Refrigeration and air-conditioning fitters join soft copper and aluminium tube with flare nuts. A flare that is thin, scored or too small leaks refrigerant, and the fitter comes back to do the joint again. They need a hand-operated pipe flaring tool that gives the same flare every time, whoever turns it, without measuring.

The work is done on ladders and in corners, often on tube already fixed at its far end. The tool must therefore come off a finished flare sideways, and must work where the handle cannot go full circle. All six tube sizes must be covered with no loose parts to lose. The tool lives in a van among dust, copper chips and damp.

It is a premium trade tool: cost matters, but less than good flares. We make 8,000 a year. We are a hand-tool maker with machining, grinding, presswork and assembly, and local suppliers for castings, forgings, extrusions, sintered parts, plastics, springs, heat treatment and finishing.

| Need | Target or limit |
|---|---|
| Tube outside diameter, mm | 6.35, 7.94, 9.53, 12.70, 15.88, 19.05 |
| Tube wall | 0.8 to 1.2 mm |
| Flare angle to the axis | 45° ± 1° |
| Flare diameter, mm (+0/−0.4) | 9.1, 10.8, 13.2, 16.6, 19.7, 24.0 |
| Final thrust on the flare, however long the user turns | 700 to 1,200 N |
| Torque at the handle | 8 N·m at most |
| Lost motion per stroke of the handle | 15° at most |
| Any tightening by spanner | 1/2 inch across flats, 10 N·m at most |
| Mass | 1.5 kg at most |
| Stowed size | 240 × 140 × 160 mm at most |
| Life | 20,000 flares |

## Design

**What the flare asks for**

The hardest case is 19.05 mm tube with a 1.2 mm wall, opened to 24 mm. A plain cone pressed in on the axis stretches the whole ring at once. With soft copper flowing at about 200 MPa, that takes 67 mm² × 200 MPa × ln(24/19.05) × 1.15 for friction, or about 3.6 kN. That is three times the permitted thrust, and the cone would rub all round.

So I roll the flare. A cone of 39° half angle leans 6° from the spindle, with its apex on the spindle's axis. One line of it lies at 39 + 6 = 45° and sweeps round the tube, working a small patch at a time. The cone turns freely on its own stem, so it rolls instead of scraping.

The price is a side load. Contact on one 45° line pushes sideways as hard as it pushes down, so the spindle needs a real radial bearing close to the work.

**Six sizes, no loose dies**

Separate die pairs would be smaller, but five pairs would always lie loose. One split bar with six holes keeps them together. The seat mouths add up to 98 mm; with walls of 2.2 mm or more between them, a hinge and a tail, the bar comes to 178 mm.

The bar is hinged near one end and opens 24°. Even at the smallest hole, nearest the hinge, the gap is 6.9 mm for a 6.35 mm tube, and it widens towards the nose. The tool can therefore leave a fixed tube sideways.

**Squeezing each tube equally**

A closing screw at the bar's nose is the obvious clamp. But the smallest hole lies 16 mm from the hinge and the largest 112 mm, so the same torque would squeeze the smallest tube seven times harder. Instead a yoke slides along the bar, and its M10 side screw presses exactly opposite the hole in use. The screw's 90° point enters a dimple and centres the yoke; a sprung ball on the other side clicks into place first.

Each half bore is 0.05 mm wider than its tube but centred 0.125 mm beyond the split. The tube drops in, and shutting squeezes it by 0.2 mm. At 2.5 N·m a dry screw gives about 1.25 kN, and friction of 0.15 on two sides holds only 375 N. Six grooves, 0.2 mm deep, therefore give the bore edges that bite. Whether they hold the full 820 N is to be tested.

At 10 N·m an oiled screw can reach 10/(0.13 × 0.010) = 7.7 kN. The yoke then sees an estimated 520 MPa against a yield near 700, still to be tested.

**Carrying the thrust back**

Lips 5 mm high carry the bar at the yoke's front, 22 mm apart so that the largest tube passes. At the rear a 3 mm hardened pin bridges the legs, level with the lips. It also stops the tail screws, which keep the yoke on the bar. At worst, as the cone rolls past the rear, it takes nearly the whole thrust of 820 N. Spread over the 29.3 mm window, that bends it to 820 × 29.3/8/2.65 = 1,130 MPa, which calls for a hardened dowel. Every turn of the spindle repeats that, so the pin's fatigue life has still to be worked out.

**Setting the tube's height**

The amount of tube above the seat decides the flare's diameter. A small aluminium stop slides in two grooves of the bar and sets every tube 0.95 mm above it. Each seat is then cut as deep as its own flare needs. The yoke pushes the stop aside on its way to the tube.

A thick wall gives the smaller flare, because the bend uses up more of its length. Take 19.05 mm tube with a 1.2 mm wall in a mouth of 25.25 mm: (25.25 − 19.05)/2 + 0.95 = 4.05 mm stands above the seat's foot. The bend takes 0.47 mm. The other 3.58 mm shortens to 3.34 mm, if the wall loses half as much in length as the ring stretches. At 45° the flare comes to 19.05 + 3.34 × √2 − 0.10 for the thinner wall = 23.67 mm.

| Tube, mm | Seat mouth, mm | Flare with 1.2 mm wall, mm | Flare with 0.8 mm wall, mm |
|---|---|---|---|
| 6.35 | 9.6 | 8.77 | 9.05 |
| 7.94 | 11.2 | 10.47 | 10.73 |
| 9.53 | 14.05 | 12.85 | 13.12 |
| 12.70 | 17.45 | 16.28 | 16.54 |
| 15.88 | 20.35 | 19.37 | 19.62 |
| 19.05 | 25.25 | 23.67 | 23.92 |

Shallower seats would fail the thick walls: with a mouth of 8.8 mm, 6.35 mm tube would open only to 8.33 mm, 0.37 mm short of its lower limit.

**Letting go by thrust, not torque**

A torque clutch in the handle is simpler. But with thread friction anywhere from 0.1 to 0.2, the same torque gives thrusts that differ by 1.8 to 1, and the brief allows 1.7. So the clutch senses thrust.

The M22 × 1.5 feed sleeve pushes the spindle through a coil spring of 3.4 mm wire and 17 mm outside diameter. Its rate is about 155 N/mm, and it is fitted 3.1 mm short of free length. Once the flare is seated, the sleeve goes on and a gap opens under the hub. After about 2.2 mm the hub's clutch pin reaches a ramp in the sleeve and climbs out, at 155 × (3.1 + 2.2) = 820 N. The sleeve then stands still in its self-locking thread while the cone burnishes. The collar below the sleeve's flange is 2.4 mm thick, which leaves a gap of 2.28 mm even over the largest seat when it is empty; a 2.5 mm collar would leave 2.18 mm, just too little. Backwards, the pin meets a square wall and winds the sleeve up.

**Working in a corner**

A ratchet with 24 teeth would use up the whole 15° before any play. I take 36 teeth, or 10°. They are symmetrical, and a two-ended pawl drives either way, chosen by a knob on top with a sprung plunger. At 8 N·m one tooth carries about 690 N.

**Materials and how they are made**

- Yoke: 42CrMo4, drop forged at this volume, quenched and tempered to about 30 HRC, turned, milled and nickel plated. Bearing seat and feed thread are cut in one chucking. The forging needs draft and radii.
- Jaws: the same steel, milled from heat-treated bar with bores and seats from one zero; seats hardened, split ground, nickel plated.
- Shaft: 16MnCr5, case hardened, because its head is a raceway. The cone is 100Cr6 at 60 HRC, ground.
- Sleeve, clutch pin, pawl and ratchet ring: 42CrMo4, turned or milled and hardened where they rub. The hub is turned from heat-treated bar of the same steel. The ring's teeth are broached into a chip groove.
- Side screw: C45 from hexagon bar, its point hardened.
- Height stop: sawn from a 6063 extrusion, so it has one section.
- Handle: PA6-GF30 moulded round the ring, its wings cored from below.
- Collar: acetal, snapped into the yoke's mouth to keep chips off the thread.

**Bought parts**

Needle bearings carry the spindle (B-158) and the cone (two B-55), with an NTA-512 thrust bearing behind the cone and an F8-16M under the spring. The ball plunger, dowels, spring pins, clips and M3 screws are standard too.

**Order of assembly**

1. Press bearing, bridge pin and ball plunger into the yoke; snap in the collar.
2. Fit the cone and its bearings to the shaft; pass the shaft up through the foot.
3. Press the guide pin into the swing jaw's nose, and pin the jaws and link together. Add the stop with its spring, and the pin that closes its groove. Slide the bar in tail first, and fit tail screws and side screw.
4. Add thrust bearing, spring and sleeve. With the cone on a flared tube, screw the sleeve down to draw up the preload.
5. Build the hub with pawl, clutch pin and knob. Set it on the shaft's end, which lines up the holes, and drive the cross pin under no load.
6. Fit handle and circlip.

**Check against the brief**

- Tube sizes: met, all six.
- No loose parts: missed. The side screw can be wound right out of the yoke; it needs a stop, which isn't in the model yet.
- Flare angle: drawn at 45° at cone and seats, against 45 ± 1°. Bearing play and springback aren't counted, so it must be gauged.
- Flare diameter and tube wall: to be tested. Estimates for walls of 0.8 to 1.2 mm lie inside the limits on all six sizes, but by only 0.05 mm at the closest. A tube end 0.05 mm off its height moves the flare by 0.06 mm, so ordinary scatter can still put some flares outside with the thinnest and thickest walls. If rolling thins the wall more and shortens it less than I reckon, all flares come out larger. Gauge all sizes on first samples, in copper and aluminium, with both 0.8 and 1.2 mm walls, and correct the seats' depths from them before release.
- Final thrust: 820 N by calculation; a 10% spring scatter gives 740 to 900 N, only 40 N above the lower limit before length tolerances. Measure it on built tools, and try whether it finishes the thickest 19.05 mm tube, which no sum here shows.
- Handle torque: to be tested. The thread takes 820 N × 10.5 mm × 0.196 = 1.7 N·m; the whole is estimated at 3.
- Lost motion: about 14° of the 15° as drawn: 10° a tooth, 3.2° at the clutch pin and about 1° at the pawl pin. Tolerances have yet to be added, and the pins' holes tightened if they pass 15°.
- Spanner: met, 12.7 mm hexagon. Strength at 10 N·m is to be tested.
- Mass: met, 1.25 kg of 1.5 kg.
- Stowed size: met with the handle at its worst angle: 209 × 118 × 143 mm, wound up, within 240 × 140 × 160 mm.
- Life: to be tested. The spring reaches about 1,015 MPa at each release, so its life is finite; the estimate is 30,000 flares.
- Cost: not costed.

Weak spots:

- The largest seat runs 0.4 mm into the stop's groove, though a 24 mm flare ends 0.2 mm short of it.
- Only 2 mm of steel lies under the bridge pin; half the thrust shears it at 410/(2 × 2 × 5) = 21 MPa.
- With no tube in the largest seat, the sleeve meets the collar just as the clutch lets go. With a tube there is 1 mm or more to spare. The collar must be thinner if tolerances use up the 0.08 mm left.
- Nothing is sealed, so threads need oil and bearings grease. Dust, chips and damp are still to be tried; if the tool binds or rusts, it needs seals or plating.

design.py (build123d, millimetres) builds the pieces and their assembly, and ends with product, the parts list, where each made piece names the folder of its shop programs. Its other words: bodies: what moves as one, the first standing still; joins: how the copies of a body hold; joints: a tree, each at 0 in the pose drawn; after: joints that move first; holds_by: the pair that keeps a setting, or hand, or load; flexible: thin and springy; stops: copies that meet at the end of a range; followers: pushed along until they touch; springs: their two ends; order: each copy with the way it comes from, and how far; show: about six seconds of the product at work; stands: false if it is held, hung or bolted down; comes_out: pulls right out; yearly: how many are made in a year; spec: the ratings, loads, sizes and flows of such a product; turn: leaves its place by turning. Part 1 of 2:

FILE: design.py
"""Eccentric 45 degree flaring tool with a clamp bar, a slip clutch and a ratchet T-handle."""
from math import asin, cos, degrees, hypot, radians, sin, sqrt, tan

from build123d import *


BREAK, PRESS = 0.5, 0.02  # chamfer of turned edges; interference of pins and the detent body

# Clamp bar: y from the 3/8 hole, x from the split, z from the underside
BAR = 14.3  # 9/16 inch bar
NOSE_Y, TAIL_Y, END_FACE_D, END_ANGLE = -95, 83, 14, 30
# place, tube and mouth of the SAE 45 degree seats for 3/4, 5/8, 1/2, 3/8, 5/16 and 1/4 inch tube; each is as deep as
# its R410A flare needs at the one height of the stop, and the largest runs out into the stop's groove
SEATS = [(-65, 19.05, 25.25), (-40, 15.88, 20.35), (-18.5, 12.7, 17.45), (0, 9.53, 14.05), (16.5, 7.94, 11.2), (31, 6.35, 9.6)]
# each half bore is wider than its tube and centred beyond the split: the tube drops right in, and the last 0.2 of shutting grips it
BORE_PLAY, BORE_SHIFT = 0.05, 0.125
GRIP_Z, GRIP_PITCH, GRIP_COUNT, GRIP_W, GRIP_DEPTH = 1.5, 1.6, 6, 0.8, 0.2  # grooves that bite the tube
DIMPLE_D, CLICK_ANGLE, POINT_ANGLE = 4.8, 120, 90
HINGE_X, HINGE_Y, VEE_ANGLE = 4.5, 47, 12
LINK_T, LINK_W, LINK_END, LINK_ARC, LINK_Z, LINK_HOLE, LINK_PLAY = 2.93, 15, 8, 30, 4, 3.3, 0.1
SLOT_R, SLOT_DEPTH, SLOT_W, HINGE_PIN, HINGE_PIN_L, HINGE_PIN_DEPTH = 12, 9, 3, 3, 10, 11.3
END_PIN_Y, END_HEAD, END_HEAD_L, END_HOLE = -90.5, 5, 6.7, 3.4
# the end pin is stepped, so that its hole lies 1.5 diameters from the nose; it takes the hinge pins' reamer
END_PIN, END_SEAT_L, END_PILOT, END_EDGE = HINGE_PIN, 6, 2.8, 0.4
END_PIN_IN, END_MOUTH = 3, 5.5  # the pin's nose finds a countersink in the fixed jaw
TAIL_X, TAIL_SCREW_Y, TAIL_HOLE, TAIL_THREAD, TAIL_HEAD = 10.5, 77, 3.7, 6, 5.5
GROOVE_X, GROOVE_W, GROOVE_DEPTH, GROOVE_END, GROOVE_SAW_R = 12.8, 1.2, 1.2, 36, 16
GROOVE_PIN_Y, GROOVE_PIN, GROOVE_PIN_L, GROOVE_PIN_DEPTH = -93, 1.5, 4, 3.6

# Height stop and its drag spring
STOP_Y, STOP_W, STOP_OUT, STOP_T, TUBE_HEIGHT, STOP_PLAY, RIB_W = -65.5, 10, 18, 1.8, 0.95, 0.05, 1.1
LEAF_T, LEAF_W, LEAF_L, LEAF_R, LEAF_ANGLE = 0.3, 4.4, 5.3, 2, 22
POCKET_L, POCKET_W, POCKET_DEPTH = 12, 4.8, 0.6

# Yoke: z from its foot
BODY_D, BODY_H, TOWER_D, TOWER_H, TOP_D, YOKE_H = 54, 35, 36, 60.5, 30.5, 69.5
BODY_EDGE, TOWER_ROOT, TOWER_EDGE, TOP_ROOT, TOP_EDGE = 2, 3.5, 1.5, 1, 1
BROW_Y, BROW_Z, LEG_Y = 18.5, 24, 16.5
LIP_H, LIP_X, WALL_X, SCREW_WALL_X, MOUTH, FLARE_X, FLARE_Y = 5, 11, BAR + 0.02, -BAR - 0.7, 0.8, -17.8, -10  # the bevel runs on up to the roof
# the window's walls: one puts the split under the spindle, the other is bevelled for the swing jaw
FIXED_WALL = [(WALL_X + MOUTH, -LEG_Y), (WALL_X, MOUTH - LEG_Y), (WALL_X, BROW_Y - MOUTH), (WALL_X + MOUTH, BROW_Y)]
SCREW_WALL = [(SCREW_WALL_X, BROW_Y), (SCREW_WALL_X, FLARE_Y), (FLARE_X, -LEG_Y)]
ROOF, HIGH_ROOF = 19.8, 22  # the low roof runs right across the rear, and holds the tails down when the jaws are open
ROOM_X, ROOM_Z = 12.4, 21.3  # a step at the front lets the largest flare out
NEEDLE_D, NEEDLE_L, NEEDLE_Z, ENTRY_D, HEAD_BORE = 30.16, 12.7, 33, 30.4, 24.4  # B-158, above the walls that the clamp strains
CUP_GRIP, CUP_PLAY = 0.04, 0.03  # a drawn cup is sold oversize, and takes its size from its seat
FEED_D, PITCH, LEAD_IN = 22, 1.5, 0.9  # M22 x 1.5; six turns engage under load
COLLAR_D, COLLAR_H, COLLAR_BORE = 27.5, 2.4, 22.8  # thin enough for the clutch to let go over the largest seat when it is empty
SKIRT_D, SKIRT_L, BEAD, SNAP_D, SNAP_W = 25, 3.2, 0.45, 26.1, 2
CLICK_D, CLICK_L, CLICK_RIM_D, CLICK_RIM_L, CLICK_BALL, CLICK_STROKE = 6, 7, 6.5, 1, 5, 1.6  # ball plunger GN 614-6
CLICK_SPOT, CLICK_SEAT, CLICK_FLOOR = 6.8, 15.5, 22.5
# A pin bridges the legs, clear of the shaft's head: it carries the bar there, and stops the tail screws however far the jaws are open
BRIDGE_Y, BRIDGE_PIN, BRIDGE_PIN_L, BRIDGE_HOLE, BRIDGE_SPOT = 14, 3, 40, 3.1, 3.7  # it slips through the screw's leg and is pressed into the other
BAR_TOP, SCREW_Z, BRIDGE_Z = LIP_H + BAR, LIP_H + BAR / 2, LIP_H - BRIDGE_PIN / 2

# Side screw: z from the apex of its point; M10, 1/2 inch hexagon
SCREW_D, SCREW_L, SCREW_TIP, SCREW_NECK, SCREW_NECK_L = 10, 29, 1.2, 7.8, 3.15
HEX_AF, HEX_L, HEX_GROOVE_Z, HEX_GROOVE_W, HEX_GROOVE_D = 12.7, 16.5, 9.5, 2, 11
HEX_FACE, HEX_CHAMFER = 12.4, 1.3

# Cone and shaft: lengths from the cone's apex, which lies on the spindle's axis
APEX_Z, LIFT, TILT = 13.5, 6.5, 6
CONE_D, CONE_TIP, CONE_BACK, CONE_ANGLE = 20.8, 1.5, 13.5, 45 - TILT
STEM_D, STEM_END, UNDERCUT_D, UNDERCUT_W = 7.93, 34.3, 7.4, 1
CAGE_D, CAGE_BORE, CAGE_T, WASHER_T = 19.05, 8, 1.98, 0.79  # NTA-512 and TRA-512
CUP_D, CUP_L, CUP_Z, CUP_MOUTH = 12.7, 7.92, (16.4, 24.5), 0.4  # two B-55
CLIP_Z, CLIP_WIRE, CLIP_D, CLIP_GAP, CLIP_GROOVE, CLIP_SLOT, CLIP_ROOM, CLIP_FLOOR = 32.5, 0.8, 8.9, 4, 6.2, 0.9, 9.3, 34.6  # DIN 7993 B8
HEAD_D, HEAD_TOP, SHAFT_D, SHAFT_ROOT, SHAFT_BORE, SHAFT_END = 23.81, 37, 7.96, 0.4, 8, 89
THRUST_D, THRUST_H = 16, 5  # F8-16M
HEAD_FACE, CUP_FLOOR = CONE_BACK + CAGE_T + WASHER_T, CUP_Z[1] + CUP_L
SHOULDER_Z = APEX_Z + HEAD_TOP + LIFT

# Feed sleeve, clutch and hub: z from the face between flange and hub
CLUTCH_Z, FLANGE_H, HUB_D, HUB_H, NECK_D, NECK_TOP, BARREL_D, BARREL_TOP = 86, 5, 29, 19, 27.5, 25.5, 21.85, 46
YIELD, SPRING_BORE, SPRING_ROOF, RELIEF_D, RELIEF_L = 3, 17.5, 5, 19.9, 2.5
SLEEVE_L = CLUTCH_Z - APEX_Z - HEAD_TOP - YIELD
CROSS_Z, CROSS_PIN, CROSS_PIN_L, CROSS_MOUTH = 10, 3, 26, 4
SOCKET_L = APEX_Z + SHAFT_END - CLUTCH_Z  # the shaft's end bottoms in the hub, which lines up the cross holes
DOG_R, DOG_D, DOG_HOLE, DOG_OUT, DOG_L, DOG_EDGE, WAIST_D, DOG_BORE_DEPTH = 9, 4.85, 5, 3.5, 18, 0.3, 3.2, 23.5
CATCH_D, CATCH_DEPTH, RAMP_D, RAMP_TURN = 5.2, 3.6, 7.4, -8.5
# the clutch lets go when the hub has risen about 2.2 off the flange, at about 820 N
DOG_OFFSET = (WAIST_D + CROSS_PIN) / 2 + 0.1
DOG_TURN = 90 + degrees(asin(DOG_OFFSET / DOG_R))
WAIST_HALF = sqrt((CROSS_PIN / 2) ** 2 - (DOG_OFFSET - DOG_D / 2) ** 2)
WAIST_TOP, WAIST_L = DOG_OUT + CROSS_Z + WAIST_HALF, 2 * WAIST_HALF + DOG_OUT
CIRCLIP_Z, CIRCLIP_T, CIRCLIP_GROOVE, CIRCLIP_SLOT = 42.1, 1.2, 21, 1.3  # DIN 471 22

# Ratchet: z as for the hub
TEETH, RING_BORE, TOOTH_DEPTH, GAP_APEX, FLANK = 36, 22.3, 0.85, 12.15, 40
RING_Z, RING_L, RING_D, RING_END_D, RING_END_L = 25.55, 16.3, 28, 26.5, 2
# the ring runs on a plain land at each end, and its teeth stand clear of the barrel
LOW_LAND_D, LOW_LAND_L, TOP_LAND_D, TOP_LAND_L, CHIP_D, CHIP_W, RING_EDGE = 24.2, 3.5, 22, 2.7, 24.4, 1.5, 0.3
JOURNAL_D, JOURNAL_TOP = 24.05, 28.5
PAWL_X, PAWL_Z, PAWL_H, PAWL_PLAY, PAWL_BACK, PAWL_REACH, PAWL_AT, PAWL_TIP = 7.9, 29.6, 7.8, 0.1, 2.4, 12.05, 40, 10
PAWL_PIN, PAWL_PIN_L, PAWL_PIN_OUT, PAWL_PIN_DEPTH, PAWL_HOLE, PAWL_FLOOR = 2.5, 22, 1.8, 21.3, 2.65, 2.5
KNOB_D, KNOB_H = 21, 4.5
KNOB_BORE, KNOB_STEM, KNOB_STEM_L, THROW, TRACK_W, TRACK_DEPTH = 10, 9.85, 19.5, 24, 2.8, 2.1
KEEP_X, KEEP_Z, KEEP_PIN, KEEP_PIN_L, KEEP_GROOVE, KEEP_W = -5.2, 30.3, 2.5, 16, 7.4, 3  # a pin across a groove keeps the knob in
PLUNGER_D, PLUNGER_L, PLUNGER_NOSE, PLUNGER_BORE, PLUNGER_BORE_L, PLUNGER_HOLE, PLUNGER_FLOOR = 4.5, 8.3, 1, 2.9, 5.5, 4.6, -3.5
TRACK_HALF = THROW - degrees((TRACK_W - PAWL_PIN) / 2 / PAWL_X)
PLUNGER_Z = PAWL_Z + PAWL_H - PLUNGER_D / 2
PLUNGER_TIP = (PAWL_X * cos(radians(PAWL_TIP)) - PAWL_BACK - PLUNGER_NOSE) / cos(radians(THROW + PAWL_TIP)) + PLUNGER_NOSE

# Handle: z from the ring's underside
BOSS_D, WING_T, WING_EDGE, WING_CORNER, BLEND = 36, 10.5, 3.5, 8.5, 3
WING = [(12, 4), (52, -9), (58, 15), (12, 15)]
PANEL, PANEL_DEPTH = [(26.5, 5), (48, -3), (51.5, 11), (26.5, 11)], 0.8
CORE_FROM, CORE_TO, CORE_TOP, CORE_W = 16.5, 52, 11, 3.2  # keeps the walls even

# Coil springs: wire, outside diameter, active coils, free and fitted length
MAIN_SPRING = (3.4, 17, 3.5, 28.6, CLUTCH_Z - SPRING_ROOF - APEX_Z - HEAD_TOP - THRUST_H)
CLUTCH_SPRING = (0.5, 4.5, 6, 12, DOG_BORE_DEPTH + DOG_OUT - DOG_L)
PLUNGER_SPRING = (0.45, 2.7, 8, 8.8, PLUNGER_TIP - PLUNGER_L + PLUNGER_BORE_L - PLUNGER_FLOOR)

SPINDLE_TURN, HANDLE_TURN, CIRCLIP_TURN = -19, 11, 185
UP, DOWN = (Align.CENTER, Align.CENTER, Align.MIN), (Align.CENTER, Align.CENTER, Align.MAX)


def polar(radius, angle):
    return Vector(radius * cos(radians(angle)), radius * sin(radians(angle)))


def outline_face(corners):
    """A face from corners (x, y) or (x, y, fillet radius)."""
    with BuildSketch() as sketch:
        Polygon(*[c[:2] for c in corners], align=None)
        for x, y, radius in (c for c in corners if len(c) == 3):
            fillet(sketch.vertices().sort_by_distance((x, y))[0], radius)
    return sketch.sketch


def turned(corners):
    """A solid of revolution about z."""
    with BuildPart() as part:
        revolve(Plane.XZ * outline_face(corners), Axis.Z)
    return part.part


def countersink(d, angle):
    """A cone that points down from z = 0."""
    return turned([(0, 0), (0, -d / 2 / tan(radians(angle / 2))), (d / 2, 0)])


def make_jaw(side):
    """What both halves of the bar share; side is 1 or -1, the way x runs into the half."""
    vee = (TAIL_Y - HINGE_Y) * tan(radians(VEE_ANGLE))
    run = (BAR - END_FACE_D / 2) * tan(radians(END_ANGLE))
    with BuildPart() as jaw:
        with BuildSketch():
            Polygon(*[(side * x, y) for x, y in [(0, NOSE_Y), (BAR, NOSE_Y), (BAR, TAIL_Y), (vee, TAIL_Y), (0, HINGE_Y)][::side]], align=None)
        extrude(amount=BAR)
        with Locations(Location((side * BAR / 2, 0, BAR / 2), (-90, 0, 0))):  # turned end chamfers
            add(turned([(0, NOSE_Y), (END_FACE_D / 2, NOSE_Y), (BAR, NOSE_Y + run), (BAR, TAIL_Y - run), (END_FACE_D / 2, TAIL_Y), (0, TAIL_Y)]), mode=Mode.INTERSECT)
        for y, tube, mouth in SEATS:
            with Locations((0, y, BAR)):
                CounterSinkHole(tube / 2 - BREAK, mouth / 2, BAR, counter_sink_angle=90)
            with Locations((-side * BORE_SHIFT, y, 0)):
                Cylinder((tube + BORE_PLAY) / 2, BAR, align=UP, mode=Mode.SUBTRACT)
                with Locations([(0, 0, GRIP_Z + i * GRIP_PITCH) for i in range(GRIP_COUNT)]):
                    Cylinder((tube + BORE_PLAY) / 2 + GRIP_DEPTH, GRIP_W, align=UP, mode=Mode.SUBTRACT)
        with Locations([Plane((side * BAR, y, BAR / 2), z_dir=(side, 0, 0)) for y, _, _ in SEATS]):
            add(countersink(DIMPLE_D, CLICK_ANGLE if side > 0 else POINT_ANGLE), mode=Mode.SUBTRACT)
        with Locations(Plane((side * BAR, END_PIN_Y, BAR / 2), z_dir=(side, 0, 0))):
            Hole((END_HOLE if side > 0 else END_PIN - PRESS) / 2)
        with Locations((side * (SLOT_DEPTH - SLOT_R), HINGE_Y, LINK_Z)):
            Cylinder(SLOT_R, SLOT_W, align=UP, mode=Mode.SUBTRACT)
        with Locations((side * HINGE_X, HINGE_Y, 0)):
            Cylinder((HINGE_PIN - PRESS) / 2, HINGE_PIN_DEPTH, align=UP, mode=Mode.SUBTRACT)
        with Locations((side * TAIL_X, TAIL_SCREW_Y, BAR)):
            CounterBoreHole(1.5, TAIL_HOLE / 2, BAR - TAIL_THREAD)  # M3
    return jaw.part


def make_fixed_jaw():
    with BuildPart() as jaw:
        add(make_jaw(1))
        with BuildSketch(Plane.YZ.offset(GROOVE_X)):  # sawn grooves for the height stop
            for z in (GROOVE_DEPTH - GROOVE_SAW_R, BAR - GROOVE_DEPTH + GROOVE_SAW_R):
                SlotCenterPoint((NOSE_Y, z), (GROOVE_END, z), 2 * GROOVE_SAW_R)
        extrude(amount=GROOVE_W / 2, both=True, mode=Mode.SUBTRACT)
        with Locations((GROOVE_X, GROOVE_PIN_Y, BAR)):
            Hole(GROOVE_PIN / 2, GROOVE_PIN_DEPTH)
        with Locations(Plane((0, END_PIN_Y, BAR / 2), z_dir=(-1, 0, 0))):
            add(countersink(END_MOUTH, 90), mode=Mode.SUBTRACT)
    return jaw.part


def make_swing_jaw():
    with BuildPart() as jaw:
        add(make_jaw(-1))
        with Locations(Plane((-BAR, END_PIN_Y, BAR / 2), z_dir=(-1, 0, 0))):
            add(countersink(END_PIN + 2 * END_EDGE, 90), mode=Mode.SUBTRACT)
    return jaw.part


def end_pin_outline():
    """From the nose to the head, whose shoulder lies on z = 0. The pilot slips through the jaw; the seat is knurled, and drawn plain."""
    nose, pilot, seat, head = -BAR - END_PIN_IN, END_PILOT / 2, END_PIN / 2, END_HEAD / 2
    return [(pilot - END_EDGE, nose), (pilot, nose + END_EDGE), (pilot, -END_SEAT_L - END_EDGE), (seat, -END_SEAT_L), (seat, 0, 0.3),
            (head, 0), (head, END_HEAD_L - BREAK), (head - BREAK, END_HEAD_L)]


def make_end_pin():
    return turned([(0, -BAR - END_PIN_IN), *end_pin_outline(), (0, END_HEAD_L)])


def link_outline():
    """One end lies along the floor of the fixed jaw's slot like a Woodruff key, so that it cannot swing there."""
    y, r, arc = LINK_W / 2, SLOT_R - LINK_PLAY, radians(LINK_ARC)
    crown = SLOT_DEPTH - SLOT_R + r / cos(arc)
    shoulder = crown - y * tan(arc)
    return [(shoulder, -y, 2.5), (crown, 0, r), (shoulder, y, 2.5), (-LINK_END, y, y - 0.2), (-LINK_END, -y, y - 0.2)]


def make_hinge_link():
    with BuildPart() as link:
        extrude(outline_face(link_outline()), LINK_T)
        for x, d in ((HINGE_X, HINGE_PIN - PRESS), (-HINGE_X, LINK_HOLE)):
            with Locations((x, 0)):
                Hole(d / 2)
    return link.part


def stop_section(stock=0):
    """The drag spring draws both ribs against the outer walls of the grooves."""
    top, bottom, leg, far = BAR + TUBE_HEIGHT, -0.5, STOP_OUT - STOP_T, GROOVE_X + GROOVE_W / 2
    near, bite = far - RIB_W - stock, GROOVE_DEPTH - STOP_PLAY + stock
    return [(0, top - stock), (near, top - stock), (near, BAR - bite), (far, BAR - bite), (far, top), (leg, top, 0.5),
            (leg, bottom, 0.5), (far, bottom), (far, bite), (near, bite), (near, bottom - STOP_T, 0.5),
            (STOP_OUT, bottom - STOP_T, 1.5), (STOP_OUT, top + STOP_T, 1.5), (0, top + STOP_T, 0.4)]


def make_height_stop():
    with BuildPart() as stop:
        extrude(Plane.XZ * outline_face(stop_section()), STOP_W / 2, both=True)
        with BuildSketch(Plane.YZ.offset(STOP_OUT - STOP_T)):
            with Locations((0, BAR / 2)):
                SlotOverall(POCKET_L, POCKET_W, rotation=90)
        extrude(amount=POCKET_DEPTH, mode=Mode.SUBTRACT)
    return stop.part


def make_drag_spring():
    """A V of strip; its crown is on the origin and its legs rise toward +z."""
    with BuildPart() as leaf:
        with BuildSketch(Plane.XZ.shift_origin((0, 0, LEAF_R + LEAF_T))):
            Circle(LEAF_R + LEAF_T)
            Circle(LEAF_R, mode=Mode.SUBTRACT)
            Polygon((0, 0), polar(9, -90 - LEAF_ANGLE), polar(9, -90 + LEAF_ANGLE), align=None, mode=Mode.INTERSECT)
        extrude(amount=LEAF_W / 2, both=True)
        for turn in (0, 180):
            with BuildSketch(Rot(Z=turn) * Pos(Z=LEAF_R + LEAF_T) * Rot(Y=-LEAF_ANGLE) * Pos(Z=-LEAF_R - LEAF_T)):
                SlotOverall(2 * LEAF_L, LEAF_W)
                split(bisect_by=Plane.YZ)
            extrude(amount=LEAF_T)
    return leaf.part


def yoke_outside():
    return [(BODY_D / 2 - BREAK, 0), (BODY_D / 2, BREAK), (BODY_D / 2, BODY_H, BODY_EDGE), (TOWER_D / 2, BODY_H, TOWER_ROOT),
            (TOWER_D / 2, TOWER_H, TOWER_EDGE), (TOP_D / 2, TOWER_H, TOP_ROOT), (TOP_D / 2, YOKE_H, TOP_EDGE)]


def yoke_bore():
    seat, r = NEEDLE_Z + NEEDLE_L, NEEDLE_D / 2
    return [(ENTRY_D / 2, 0), (ENTRY_D / 2, NEEDLE_Z - BREAK), (r, NEEDLE_Z), (r, seat), (HEAD_BORE / 2, seat), (HEAD_BORE / 2, SHOULDER_Z)]

def make_yoke():
    floor, r = YOKE_H - SKIRT_L, SKIRT_D / 2
    with BuildPart() as yoke:
        add(turned([*yoke_outside(), (r + BREAK, YOKE_H), (r, YOKE_H - BREAK), (r, floor + SNAP_W), (SNAP_D / 2, floor + SNAP_W),
                    (SNAP_D / 2, floor), (FEED_D / 2, floor), (FEED_D / 2, SHOULDER_Z), *yoke_bore()[::-1]]))
        with BuildSketch(Plane.YZ):  # flats; at the front the legs are set back under the brow
            Polygon((BROW_Y, 0), (BODY_D, 0), (BODY_D, TOWER_H), (BROW_Y, TOWER_H), align=None)
            mirror(about=Plane.YZ)
            Polygon((-BODY_D, 0), (-LEG_Y, 0), (-LEG_Y, BROW_Z), (-BODY_D, BROW_Z), align=None)
        extrude(amount=BODY_D, both=True, mode=Mode.SUBTRACT)
        with BuildSketch(Plane.XY.offset(LIP_H)):
            Polygon(*FIXED_WALL, *SCREW_WALL, align=None)
        extrude(amount=ROOF - LIP_H, mode=Mode.SUBTRACT)
        with BuildSketch():  # no lips at the rear, so that the tail screws reach the bridge pin
            Polygon(*FIXED_WALL, *SCREW_WALL, align=None)
            split(bisect_by=Plane.XZ, keep=Keep.BOTTOM)
        extrude(amount=LIP_H, mode=Mode.SUBTRACT)
        front = (Align.CENTER, Align.MAX, Align.MIN)
        Box(2 * LIP_X, BODY_D, BROW_Z, align=front, mode=Mode.SUBTRACT)
        with Locations((0, 0, LIP_H)):
            Box(2 * ROOM_X, BODY_D, ROOM_Z - LIP_H, align=front, mode=Mode.SUBTRACT)
        with BuildSketch(Plane.XY.offset(LIP_H)):
            Polygon((SCREW_WALL_X, 0), *SCREW_WALL[1:], (0, -LEG_Y), (0, 0), align=None)
        extrude(amount=HIGH_ROOF - LIP_H, mode=Mode.SUBTRACT)
        for side, d in ((-1, BRIDGE_HOLE), (1, BRIDGE_PIN - PRESS)):
            with Locations(Plane((side * BODY_D / 2, BRIDGE_Y, BRIDGE_Z), z_dir=(side, 0, 0))):
                CounterBoreHole(d / 2, BRIDGE_SPOT / 2, (BODY_D - BRIDGE_PIN_L) / 2, BODY_D / 2)
        with Locations(Location((0, 0, SCREW_Z), (0, 90, 0))):
            Cylinder(SCREW_D / 2, BODY_D, align=DOWN, mode=Mode.SUBTRACT)
            Cylinder(CLICK_SPOT / 2, CLICK_SEAT, align=UP, mode=Mode.SUBTRACT)
            Cylinder((CLICK_D - PRESS) / 2, CLICK_FLOOR, align=UP, mode=Mode.SUBTRACT)
    return yoke.part

def make_detent_body():
    """From its face inward; the lip keeps the ball."""
    r, rim, bore = CLICK_D / 2, CLICK_RIM_D / 2, CLICK_BALL / 2 + 0.05
    lip = sqrt(CLICK_STROKE * (CLICK_BALL - CLICK_STROKE))
    return turned([(lip, 0), (rim, 0), (rim, CLICK_RIM_L), (r, CLICK_RIM_L), (r, CLICK_L - 0.3), (r - 0.3, CLICK_L), (0, CLICK_L),
                   (0, CLICK_L - BREAK), (bore, CLICK_L - BREAK), (bore, BREAK)])


def make_collar():
    r, catch, end = SKIRT_D / 2 - 0.05, SNAP_W - SKIRT_L - 0.25, 0.2 - SKIRT_L
    return turned([(COLLAR_BORE / 2, end), (r - 0.1, end), (r + BEAD, catch - 0.3), (r + BEAD, catch), (r, catch), (r, 0),
                   (COLLAR_D / 2, 0), (COLLAR_D / 2 - 0.05, COLLAR_H, 0.6), (COLLAR_BORE / 2 + 0.1, COLLAR_H, 0.4)])


def make_side_screw():
    r, neck, end = SCREW_D / 2, SCREW_L - SCREW_NECK_L, SCREW_L + HEX_L
    groove, face, corner = SCREW_L + HEX_GROOVE_Z, HEX_FACE / 2, HEX_FACE / 2 + HEX_CHAMFER
    with BuildPart() as screw:
        with BuildSketch():
            RegularPolygon(HEX_AF / 2, 6, major_radius=False)
        extrude(amount=end)
        add(turned([(0, SCREW_TIP / 2), (SCREW_TIP / 2, SCREW_TIP / 2), (r, r), (r, neck), (SCREW_NECK / 2, neck), (SCREW_NECK / 2, SCREW_L),
                    (face, SCREW_L), (corner, SCREW_L + HEX_CHAMFER), (corner, groove), (HEX_GROOVE_D / 2, groove), (HEX_GROOVE_D / 2, groove + HEX_GROOVE_W),
                    (corner, groove + HEX_GROOVE_W), (corner, end - HEX_CHAMFER), (face, end), (0, end)]), mode=Mode.INTERSECT)
    return screw.part


def make_feed_sleeve():
    r, flange, relief = FEED_D / 2, HUB_D / 2, -FLANGE_H - RELIEF_L
    with BuildPart() as sleeve:
        add(turned([(SPRING_BORE / 2, -SLEEVE_L), (r - LEAD_IN, -SLEEVE_L), (r, LEAD_IN - SLEEVE_L), (r, relief), (RELIEF_D / 2, relief),
                    (RELIEF_D / 2, -FLANGE_H), (flange - BREAK, -FLANGE_H), (flange, BREAK - FLANGE_H), (flange, -BREAK), (flange - BREAK, 0),
                    (SHAFT_BORE / 2, 0), (SHAFT_BORE / 2, -SPRING_ROOF), (SPRING_BORE / 2, -SPRING_ROOF)]))
        with Locations(polar(DOG_R, 0)):
            Hole(CATCH_D / 2, CATCH_DEPTH)
        with Locations(polar(DOG_R, RAMP_TURN)):  # the clutch pin climbs out on the clockwise side only
            add(countersink(RAMP_D, 120), mode=Mode.SUBTRACT)
    return sleeve.part


def make_shaft():
    """The head's face is square to the cone, and backs its thrust washer."""
    r, end, cup = HEAD_D / 2, SHAFT_D / 2, CUP_D / 2
    with BuildPart() as shaft:
        add(turned([(0, 0), (r, 0), (r, HEAD_TOP - BREAK), (r - BREAK, HEAD_TOP),
                    (end, HEAD_TOP, SHAFT_ROOT), (end, SHAFT_END - BREAK), (end - BREAK, SHAFT_END), (0, SHAFT_END)]))
        split(bisect_by=Plane(Rot(Y=TILT)).offset(HEAD_FACE))
        with Locations(Rot(Y=TILT)):
            add(turned([(0, HEAD_FACE), (cup + CUP_MOUTH, HEAD_FACE), (cup, HEAD_FACE + CUP_MOUTH), (cup, CUP_FLOOR), (CLIP_ROOM / 2, CUP_FLOOR),
                        (CLIP_ROOM / 2, CLIP_FLOOR), (0, CLIP_FLOOR)]), mode=Mode.SUBTRACT)
        with Locations(Plane((0, -end, SHAFT_END - SOCKET_L + CROSS_Z), z_dir=(0, -1, 0))):
            CounterSinkHole(CROSS_PIN / 2, CROSS_MOUTH / 2, SHAFT_D, counter_sink_angle=90)
    return shaft.part


def make_cone():
    """Its back and its stem are raceways. The clip shrinks into the groove, so that the cone pushes in and pulls out."""
    slope, r, neck = tan(radians(CONE_ANGLE)), STEM_D / 2, CLIP_GROOVE / 2
    return turned([(0, CONE_TIP), (CONE_TIP * slope, CONE_TIP), (CONE_D / 2, CONE_D / 2 / slope), (CONE_D / 2, CONE_BACK), (UNDERCUT_D / 2, CONE_BACK),
                   (UNDERCUT_D / 2, CONE_BACK + UNDERCUT_W), (r, CONE_BACK + UNDERCUT_W), (r, CLIP_Z), (neck, CLIP_Z),
                   (neck, CLIP_Z + CLIP_SLOT), (r, CLIP_Z + CLIP_SLOT), (r, STEM_END - BREAK), (r - BREAK, STEM_END), (0, STEM_END)])


def hub_outside():
    r, journal, barrel = HUB_D / 2, JOURNAL_D / 2, BARREL_D / 2
    return [(r - BREAK, 0), (r, BREAK), (r, HUB_H - r + NECK_D / 2), (NECK_D / 2, HUB_H), (NECK_D / 2, NECK_TOP), (journal, NECK_TOP),
            (journal, JOURNAL_TOP - RING_EDGE), (journal - RING_EDGE, JOURNAL_TOP), (barrel, JOURNAL_TOP), (barrel, BARREL_TOP - BREAK), (barrel - BREAK, BARREL_TOP)]


def make_hub():
    with BuildPart() as hub:
        add(turned([(0, SOCKET_L), (SHAFT_BORE / 2, SOCKET_L), (SHAFT_BORE / 2, 0), *hub_outside(), (0, BARREL_TOP)]))
        with Locations((0, 0, CIRCLIP_Z)):
            add(make_tube(HUB_D, CIRCLIP_GROOVE, CIRCLIP_SLOT), mode=Mode.SUBTRACT)
        with Locations((0, 0, BARREL_TOP)):
            CounterSinkHole(KNOB_BORE / 2, KNOB_BORE / 2 + BREAK, KNOB_STEM_L + BREAK, counter_sink_angle=90)
        with Locations((PAWL_FLOOR, 0, PAWL_Z - PAWL_PLAY)):
            Box(HUB_D, HUB_D, PAWL_H + 2 * PAWL_PLAY, align=(Align.MIN, Align.CENTER, Align.MIN), mode=Mode.SUBTRACT)
        with Locations((PAWL_X, 0, BARREL_TOP)):
            Hole((PAWL_PIN - PRESS) / 2, PAWL_PIN_DEPTH)
        with Locations(polar(DOG_R, DOG_TURN)):
            Cylinder(DOG_HOLE / 2, DOG_BORE_DEPTH, align=UP, mode=Mode.SUBTRACT)
        with Locations(Plane((0, -HUB_D / 2, CROSS_Z), z_dir=(0, -1, 0))):
            CounterSinkHole(CROSS_PIN / 2, CROSS_MOUTH / 2, HUB_D, counter_sink_angle=90)
        with Locations(Location((KEEP_X, 0, KEEP_Z), (90, 0, 0))):
            Cylinder(KEEP_PIN / 2, HUB_D, mode=Mode.SUBTRACT)
    return hub.part


def make_clutch_pin():
    """The cross pin passes its waist, so that it cannot follow the sleeve down."""
    r, low = DOG_D / 2, WAIST_TOP - WAIST_L
    return turned([(0, 0), (r - DOG_EDGE, 0), (r, DOG_EDGE), (r, low), (WAIST_D / 2, low), (WAIST_D / 2, WAIST_TOP), (r, WAIST_TOP), (r, DOG_L), (0, DOG_L)])


def pawl_outline():
    """A tooth at each end; tipped by PAWL_TIP, one of them lies in a gap of the ring."""
    tip = (polar(PAWL_REACH, PAWL_AT) - Vector(PAWL_X, 0)).rotate(Axis.Z, PAWL_TIP)
    heel = tip.Y - (tip.X + PAWL_BACK) * tan(radians(PAWL_AT - FLANK + PAWL_TIP))
    knee = tip - polar(3, PAWL_AT + FLANK + PAWL_TIP)
    half = [(PAWL_BACK, 1.5, 1.5), (knee.X, knee.Y, 3), (tip.X, tip.Y, 0.2), (-PAWL_BACK, heel, 0.5)]
    return half + [(x, -y, r) for x, y, r in half[::-1]]


def make_pawl():
    with BuildPart() as pawl:
        extrude(outline_face(pawl_outline()), PAWL_H)
        Hole(PAWL_HOLE / 2)
    return pawl.part


def knob_track():
    """The end of the pawl pin runs in it and stops the knob both ways."""
    with BuildSketch() as track:
        with BuildLine(mode=Mode.PRIVATE) as path:
            CenterArc((0, 0), PAWL_X, -TRACK_HALF, 2 * TRACK_HALF)
        SlotArc(path.edge(), TRACK_W)
    return track.face()


def make_selector_knob():
    """The rim is knurled, and drawn plain."""
    r, stem = KNOB_D / 2, KNOB_STEM / 2
    with BuildPart() as knob:
        add(turned([(0, -KNOB_STEM_L), (stem - BREAK, -KNOB_STEM_L), (stem, BREAK - KNOB_STEM_L), (stem, 0), (r - BREAK, 0), (r, BREAK),
                    (r, KNOB_H - BREAK), (r - BREAK, KNOB_H), (0, KNOB_H)]))
        with Locations((0, 0, KEEP_Z - KEEP_W / 2 - BARREL_TOP)):
            add(make_tube(KNOB_D, KEEP_GROOVE, KEEP_W), mode=Mode.SUBTRACT)
        with Locations(Location((PLUNGER_FLOOR, 0, PLUNGER_Z - BARREL_TOP), (0, 90, 0))):
            Cylinder(PLUNGER_HOLE / 2, KNOB_STEM, align=UP, mode=Mode.SUBTRACT)
        extrude(knob_track(), TRACK_DEPTH, dir=(0, 0, 1), mode=Mode.SUBTRACT)
    return knob.part


def make_plunger():
    """It holds its spring, and so is guided over most of the knob's stem. Its point is a right angle, rounded."""
    r, apex = PLUNGER_D / 2, PLUNGER_L + PLUNGER_NOSE * (sqrt(2) - 1)
    with BuildPart() as plunger:
        with BuildSketch(Plane.XZ):
            add(outline_face([(r, 0), (r, apex - r), (0, apex, PLUNGER_NOSE), (-r, apex - r), (-r, 0)]))
            split(bisect_by=Plane.YZ)
        revolve(axis=Axis.Z)
        Cylinder(PLUNGER_BORE / 2, PLUNGER_BORE_L, align=UP, mode=Mode.SUBTRACT)
    return plunger.part


def tooth_gap():
    """Corners of one gap in the ratchet ring, on +x."""
    half = [(x, (GAP_APEX - x) * tan(radians(FLANK))) for x in (RING_BORE / 2 - 0.05, RING_BORE / 2 + TOOTH_DEPTH)]
    return [(x, -y) for x, y in half] + half[::-1]


def ring_body():
    """The ring's outside; its band is knurled, to key into the handle."""
    end, r, top = RING_END_D / 2, RING_D / 2, RING_L - RING_END_L
    return turned([(0, 0), (end, 0), (end, RING_END_L, 0.4), (r, RING_END_L), (r, top), (end, top), (end, RING_L), (0, RING_L)])


def make_ratchet_ring():
    """The teeth are broached from the wide end, into a chip groove under the top land."""
    low, tips, land, chip, top = LOW_LAND_D / 2, RING_BORE / 2, TOP_LAND_D / 2, CHIP_D / 2, RING_L - TOP_LAND_L
    with BuildPart() as ring:
        add(ring_body())
        add(turned([(0, 0), (low + RING_EDGE, 0), (low, RING_EDGE), (low, LOW_LAND_L), (tips, LOW_LAND_L), (tips, top - CHIP_W), (chip, top - CHIP_W),
                    (chip, top), (land, top), (land, RING_L - RING_EDGE), (land + RING_EDGE, RING_L), (0, RING_L)]), mode=Mode.SUBTRACT)
        with BuildSketch():
            with PolarLocations(0, TEETH):
                Polygon(*tooth_gap(), align=None)
        extrude(amount=top - CHIP_W, mode=Mode.SUBTRACT)
    return ring.part


def handle_skin():
    """Boss and wings, before the ring and the cores are taken out."""
    root, heel, tip, neck = WING
    half, low, high = [root, (*heel, WING_CORNER), (*tip, WING_CORNER), neck], 0.2, RING_L - 0.4
    with BuildPart() as handle:
        extrude(Plane.XZ * outline_face(half + [(-x, *rest) for x, *rest in half[::-1]]), WING_T / 2, both=True, taper=2)
        fillet([e for side in (0, -1) for e in handle.faces().sort_by(Axis.Y)[side].edges()], WING_EDGE)
        add(turned([(0, low), (RING_END_D / 2, low), (BOSS_D / 2, low + 0.6, 2.5), (BOSS_D / 2, high - 0.6, 1.5), (RING_END_D / 2, high), (0, high)]))
        fillet([e for e in handle.edges(Select.NEW) if e.geom_type != GeomType.CIRCLE], BLEND)
        with BuildSketch(Plane.XZ.offset(WING_T / 2 - PANEL_DEPTH)):
            Polygon(*PANEL, align=None)
            fillet(vertices(), 2)
            mirror(about=Plane.YZ)
        mirror(extrude(amount=2, taper=-25, mode=Mode.SUBTRACT), Plane.XZ, mode=Mode.SUBTRACT)
    return handle.part


def wing_cores():
    with BuildPart() as cores:
        with BuildSketch(Plane.XY.offset(CORE_TOP)):
            SlotCenterPoint(((CORE_FROM + CORE_TO) / 2, 0), (CORE_TO - CORE_W / 2, 0), CORE_W)
            mirror(about=Plane.YZ)
        extrude(amount=-40, taper=-1)
    return cores.part


def make_handle():
    with BuildPart() as handle:
        add(handle_skin())
        add([ring_body(), wing_cores()], mode=Mode.SUBTRACT)
    return handle.part


def make_tube(outside, bore, length, edge=0):
    with BuildPart() as tube:
        Cylinder(outside / 2, length, align=UP)
        Hole(bore / 2)
        if edge:
            chamfer(tube.edges().filter_by(GeomType.CIRCLE), edge)
    return tube.part


def make_spring(wire, outside, coils, free, fitted):
    return make_tube(outside, outside - 2 * wire, fitted)


def make_dowel(d, length):
    with BuildPart() as dowel:
        Cylinder(d / 2, length, align=UP)
        chamfer(dowel.edges().filter_by(GeomType.CIRCLE), d / 10)
    return dowel.part


def make_tail_screw():
    with BuildPart() as screw:
        Cylinder(TAIL_HEAD / 2, 3, align=UP)
        chamfer(screw.edges().sort_by(Axis.Z)[-1], 0.3)
        Cylinder(1.5, 5, align=DOWN)
        with BuildSketch(Plane.XY.offset(3)):
            RegularPolygon(1.25, 6, major_radius=False)
        extrude(amount=-1.65, mode=Mode.SUBTRACT)
    return screw.part


def make_cone_clip():
    r = (CLIP_D - CLIP_WIRE) / 2
    with BuildPart() as clip:
        with BuildSketch(Plane.XZ):
            with Locations((r, CLIP_WIRE / 2)):
                Circle(CLIP_WIRE / 2)
        revolve(axis=Axis.Z, revolution_arc=360 - degrees(CLIP_GAP / r))
    return clip.part


def make_circlip():
    with BuildPart() as clip:
        with BuildSketch():
            with Locations((-0.5, 0)):
                Circle(12.8)
            with Locations((12.4, 2.9), (12.4, -2.9)) as lugs:
                Circle(2.1)
            with Locations(lugs.locations):
                Circle(1, mode=Mode.SUBTRACT)
            Circle(CIRCLIP_GROOVE / 2, mode=Mode.SUBTRACT)
            Rectangle(20, 1.8, align=(Align.MIN, Align.CENTER), mode=Mode.SUBTRACT)
        extrude(amount=CIRCLIP_T)
    return clip.part


# Places
AT_BAR = Pos(Z=LIP_H)
AT_SCREW = Location((DIMPLE_D / 2 - BAR, 0, SCREW_Z), (0, -90, 0))
AT_DETENT = Location((CLICK_SEAT - CLICK_RIM_L, 0, SCREW_Z), (0, 90, 0))
BALL_X = BAR - DIMPLE_D / 2 / tan(radians(CLICK_ANGLE / 2)) + CLICK_BALL / 2 / sin(radians(CLICK_ANGLE / 2))
AT_SHAFT = Pos(Z=APEX_Z) * Rot(Z=SPINDLE_TURN)
AT_CONE = AT_SHAFT * Rot(Y=TILT)
AT_HUB = Pos(Z=CLUTCH_Z) * Rot(Z=SPINDLE_TURN)
AT_DOG = AT_HUB * Pos(polar(DOG_R, DOG_TURN)) * Pos(Z=-DOG_OUT)
AT_PAWL = AT_HUB * Pos(PAWL_X, 0, PAWL_Z) * Rot(Z=-PAWL_TIP)
AT_PLUNGER = AT_HUB * Rot(Z=THROW) * Location((PLUNGER_FLOOR, 0, PLUNGER_Z), (0, 90, 0))
AT_HANDLE = Pos(Z=CLUTCH_Z + RING_Z) * Rot(Z=HANDLE_TURN)
AT_CROSS = AT_HUB * Location((0, CROSS_PIN_L / 2, CROSS_Z), (90, 0, 0))


def point(place, z=0):
    return list((place * Pos(Z=z)).position)


def axis(place, way=1):
    return list(Plane(place).z_dir * way)


# Ends of travel
TURN = 360 / PITCH
RAISED, SUNK = -LIFT * TURN, (CLUTCH_Z - FLANGE_H - YOKE_H - COLLAR_H) * TURN
SLACK = -3 * 360
AT_TAIL = BRIDGE_Y + (BRIDGE_PIN + TAIL_HEAD) / 2 - TAIL_SCREW_Y
AT_NOSE = -(GROOVE_PIN_Y + GROOVE_PIN / 2 + STOP_W + LEG_Y)
PARKED = GROOVE_PIN_Y + GROOVE_PIN / 2 + STOP_W / 2 - STOP_Y
RUN_OUT = GROOVE_END + sqrt(2 * GROOVE_SAW_R * STOP_PLAY) - STOP_W / 2 - STOP_Y
BALL_IN = CLICK_SEAT - CLICK_RIM_L + CLICK_BALL / 2 - BALL_X
OPEN = 2 * VEE_ANGLE
AT_OPEN = AT_TAIL + 0.2  # the swinging tail screw eases the yoke forward
LARGEST = {"stop": PARKED, "slide": -SEATS[0][0]}
FREE = {"feed": RAISED, "clamp": SLACK}

if __name__ == "__main__":
    hinge_pin, tail_screw = make_dowel(HINGE_PIN, HINGE_PIN_L), Rot(X=180) * make_tail_screw()

    cup = make_tube(CUP_D + CUP_GRIP, STEM_D + CUP_PLAY, CUP_L, 0.3)

    assembly = Compound(children=[
        make_yoke(),  # Yoke-1
        Pos(Z=NEEDLE_Z) * make_tube(NEEDLE_D + CUP_GRIP, HEAD_D + CUP_PLAY, NEEDLE_L, BREAK),  # Head bearing-1
        Pos(Z=YOKE_H) * make_collar(),  # Collar-1
        AT_DETENT * make_detent_body(),  # Detent body-1
        Pos(BALL_X, 0, SCREW_Z) * Sphere(CLICK_BALL / 2),  # Detent ball-1
        Location((-BRIDGE_PIN_L / 2, BRIDGE_Y, BRIDGE_Z), (0, 90, 0)) * make_dowel(BRIDGE_PIN, BRIDGE_PIN_L),  # Bridge pin-1
        AT_SCREW * make_side_screw(),  # Side screw-1
        AT_BAR * make_fixed_jaw(),  # Fixed jaw-1
        AT_BAR * make_swing_jaw(),  # Swing jaw-1
        AT_BAR * Pos(0, HINGE_Y, LINK_Z + (SLOT_W - LINK_T) / 2) * make_hinge_link(),  # Hinge link-1
        *[AT_BAR * Pos(x, HINGE_Y, 0.2) * hinge_pin for x in (HINGE_X, -HINGE_X)],  # Hinge pin
        *[AT_BAR * Pos(x, TAIL_SCREW_Y) * tail_screw for x in (TAIL_X, -TAIL_X)],  # Tail screw
        Location((-BAR, END_PIN_Y, SCREW_Z), (0, -90, 0)) * make_end_pin(),  # End pin-1
        Pos(GROOVE_X, GROOVE_PIN_Y, BAR_TOP - GROOVE_PIN_DEPTH) * make_tube(GROOVE_PIN, 0.9, GROOVE_PIN_L),  # Groove pin-1
        AT_BAR * Pos(Y=STOP_Y) * make_height_stop(),  # Height stop-1
        Location((BAR, STOP_Y, SCREW_Z), (0, 90, 0)) * make_drag_spring(),  # Drag spring-1
        AT_HUB * Rot(Z=DOG_TURN) * make_feed_sleeve(),  # Feed sleeve-1
        AT_SHAFT * make_shaft(),  # Shaft-1
        AT_SHAFT * Pos(Z=HEAD_TOP) * make_tube(THRUST_D, SHAFT_BORE, THRUST_H, BREAK),  # Thrust bearing-1
        AT_SHAFT * Pos(Z=HEAD_TOP + THRUST_H) * make_spring(*MAIN_SPRING),  # Main spring-1
        AT_CONE * make_cone(),  # Cone-1
        AT_CONE * Pos(Z=CONE_BACK) * make_tube(CAGE_D, CAGE_BORE, CAGE_T),  # Cone thrust bearing-1
        AT_CONE * Pos(Z=CONE_BACK + CAGE_T) * make_tube(CAGE_D, CAGE_BORE, WASHER_T),  # Cone thrust washer-1
        *[AT_CONE * Pos(Z=z) * cup for z in CUP_Z],  # Cone bearing
        AT_CONE * Pos(Z=CLIP_Z + CLIP_SLOT - CLIP_WIRE) * make_cone_clip(),  # Cone clip-1
        AT_HUB * make_hub(),  # Hub-1
        AT_CROSS * make_tube(CROSS_PIN, 1.8, CROSS_PIN_L, 0.2),  # Cross pin-1
        AT_DOG * make_clutch_pin(),  # Clutch pin-1
        AT_DOG * Pos(Z=DOG_L) * make_spring(*CLUTCH_SPRING),  # Clutch spring-1
        AT_PAWL * make_pawl(),  # Pawl-1
        AT_HUB * Pos(PAWL_X, 0, BARREL_TOP - PAWL_PIN_L + PAWL_PIN_OUT) * make_dowel(PAWL_PIN, PAWL_PIN_L),  # Pawl pin-1
        AT_HUB * Pos(Z=BARREL_TOP) * Rot(Z=THROW) * make_selector_knob(),  # Selector knob-1
        AT_HUB * Location((KEEP_X, KEEP_PIN_L / 2, KEEP_Z), (90, 0, 0)) * make_tube(KEEP_PIN, 1.5, KEEP_PIN_L, 0.2),  # Knob pin-1
        AT_PLUNGER * make_spring(*PLUNGER_SPRING),  # Plunger spring-1
        AT_PLUNGER * Pos(Z=PLUNGER_SPRING[-1] - PLUNGER_BORE_L) * make_plunger(),  # Plunger-1
        AT_HANDLE * make_ratchet_ring(),  # Ratchet ring-1
        AT_HANDLE * make_handle(),  # Handle-1
        AT_HUB * Pos(Z=CIRCLIP_Z) * Rot(Z=CIRCLIP_TURN) * make_circlip(),  # Circlip-1
    ])


def made(name, material, finish, **more):
    return {name: {"folder": name.lower().replace(" ", "_"), "material": material, "finish": finish, **more}}


def thread(male, d, start, end):
    return {"male": male, "d": d, "pitch": PITCH, "from": start, "to": end}


def put(copy, way, travel, **more):
    return {"put": [copy], "from": way, "travel": travel, **more}


ALLOY, CASE, NICKEL, BLACK = "alloy steel 42CrMo4", "case-hardening steel 16MnCr5", "nickel", "blackened steel"
X, Y, Z, MINUS_X, MINUS_Y, MINUS_Z = [1, 0, 0], [0, 1, 0], [0, 0, 1], [-1, 0, 0], [0, -1, 0], [0, 0, -1]
BODIES = {
    "yoke": [],
    "bar": ["Fixed jaw-1", "Hinge link-1", "Hinge pin-1", "Groove pin-1", "Tail screw-1"],
    "jaw": ["Swing jaw-1", "Hinge pin-2", "End pin-1", "Tail screw-2"],
    "stop": ["Height stop-1", "Drag spring-1"],
    "screw": ["Side screw-1"],
    "detent": ["Detent ball-1"],
    "sleeve": ["Feed sleeve-1", "Main spring-1"],
    "spindle": ["Shaft-1", "Thrust bearing-1", "Cone bearing-1", "Cone bearing-2", "Cone thrust washer-1", "Hub-1", "Cross pin-1", "Clutch spring-1",
                "Pawl pin-1", "Knob pin-1", "Circlip-1"],
    "cone": ["Cone-1", "Cone thrust bearing-1", "Cone clip-1"],
    "dog": ["Clutch pin-1"],
    "pawl": ["Pawl-1"],
    "knob": ["Selector knob-1", "Plunger spring-1"],
    "plunger": ["Plunger-1"],
    "handle": ["Handle-1", "Ratchet ring-1"],
}
WOUND_UP = {copy: [0, 0, LIFT] for copy in ["Shaft-1", "Cone bearing-1", "Cone bearing-2", "Cone thrust washer-1", *BODIES["cone"]]}
BEARING = {"material": "bearing steel 100Cr6", "finish": "steel"}

product = {
    "name": "Eccentric pipe flaring tool",
    "yearly": 8000,
    "stands": False,
    "pieces": {
        **made("Yoke", ALLOY, NICKEL, threads=[thread(False, FEED_D, [0, 0, YOKE_H - SKIRT_L], [0, 0, SHOULDER_Z]),
                                               thread(False, SCREW_D, [-BODY_D / 2, 0, SCREW_Z], [SCREW_WALL_X, 0, SCREW_Z])]),
        **made("Collar", "acetal (POM)", "#d8141e plastic"),
        **made("Side screw", "steel C45", BLACK, threads=[thread(True, SCREW_D, [0, 0, SCREW_D / 2], [0, 0, SCREW_L - SCREW_NECK_L])]),
        **made("Fixed jaw", ALLOY, NICKEL),
        **made("Swing jaw", ALLOY, NICKEL),
        **made("End pin", "stainless steel 420", "stainless steel"),
        **made("Hinge link", "stainless steel 304", "stainless steel"),
        **made("Height stop", "aluminium 6063-T6", "aluminium"),
        **made("Drag spring", "stainless spring steel 301", "stainless steel", flexible=True),
        **made("Feed sleeve", ALLOY, BLACK, threads=[thread(True, FEED_D, [0, 0, -SLEEVE_L], [0, 0, -FLANGE_H - RELIEF_L])]),
        **made("Shaft", CASE, "steel"),
        **made("Cone", "bearing steel 100Cr6", "steel"),
        **made("Hub", ALLOY, BLACK),
        **made("Clutch pin", ALLOY, "steel"),
        **made("Pawl", ALLOY, "steel"),
        **made("Selector knob", "free-cutting steel 11SMnPb30", BLACK),
        **made("Plunger", "steel C45", "steel"),
        **made("Ratchet ring", ALLOY, "steel"),
        **made("Handle", "PA6-GF30", "black plastic"),
        **made("Main spring", "spring steel", "steel"),
        **made("Clutch spring", "spring steel", "steel"),
        **made("Plunger spring", "spring steel", "steel"),
        "Head bearing": {"bought": "full complement drawn cup needle bearing B-158", **BEARING, "grams": 21},  # greased, like the other bearings
        "Cone bearing": {"bought": "full complement drawn cup needle bearing B-55", **BEARING, "grams": 4},
        "Cone thrust bearing": {"bought": "needle thrust bearing NTA-512", **BEARING, "grams": 2},
        "Cone thrust washer": {"bought": "hardened thrust washer TRA-512", **BEARING, "grams": 1.4},
        "Thrust bearing": {"bought": "thrust ball bearing F8-16M", **BEARING, "grams": 4},  # its washers and cage are one ring
        "Detent body": {"bought": "press-fit ball plunger GN 614-6", "material": "stainless steel 303", "finish": "stainless steel", "grams": 0.5},
        "Detent ball": {"bought": "press-fit ball plunger GN 614-6", **BEARING, "grams": 0.5},
        "Circlip": {"bought": "circlip DIN 471 22 x 1.2", "material": "spring steel", "finish": "steel", "grams": 1.5, "flexible": True},
        "Groove pin": {"bought": "spring pin ISO 8752 1.5 x 4", "material": "spring steel", "finish": BLACK, "grams": 0.04},  # drawn without its slit
        "Cross pin": {"bought": f"spring pin ISO 8752 {CROSS_PIN} x {CROSS_PIN_L}", "material": "spring steel", "finish": BLACK, "grams": 0.9},  # drawn without its slit
        "Knob pin": {"bought": f"spring pin ISO 8752 {KEEP_PIN} x {KEEP_PIN_L}", "material": "spring steel", "finish": BLACK, "grams": 0.4},  # drawn without its slit
        "Cone clip": {"bought": "round wire snap ring DIN 7993 B8", "material": "spring steel", "finish": "steel", "grams": 0.1, "flexible": True},
        "Bridge pin": {"bought": f"hardened dowel pin ISO 8734 {BRIDGE_PIN} x {BRIDGE_PIN_L}", **BEARING, "grams": 2.2},
        "Hinge pin": {"bought": f"ISO2338 {HINGE_PIN}x{HINGE_PIN_L}"},
        "Pawl pin": {"bought": f"hardened dowel pin ISO 8734 {PAWL_PIN} x {PAWL_PIN_L}", **BEARING, "grams": 0.8},
        "Tail screw": {"bought": "ISO4762 M3x5", "finish": BLACK},  # set with thread lock
    },
    "bodies": BODIES,
    "joins": [["Head bearing-1", "Yoke-1", "press"], ["Bridge pin-1", "Yoke-1", "press"], ["Detent body-1", "Yoke-1", "press"], ["Collar-1", "Yoke-1", "snap"],
              ["Hinge pin-1", "Fixed jaw-1", "press"], ["Hinge pin-1", "Hinge link-1", "press"], ["Groove pin-1", "Fixed jaw-1", "press"],
              ["Hinge pin-2", "Swing jaw-1", "press"], ["End pin-1", "Swing jaw-1", "press"],
              ["Cone bearing-1", "Shaft-1", "press"], ["Cone bearing-2", "Shaft-1", "press"], ["Cross pin-1", "Hub-1", "press"], ["Cross pin-1", "Shaft-1", "press"],
              ["Pawl pin-1", "Hub-1", "press"], ["Knob pin-1", "Hub-1", "press"], ["Circlip-1", "Hub-1", "snap"], ["Handle-1", "Ratchet ring-1", "overmould"]],
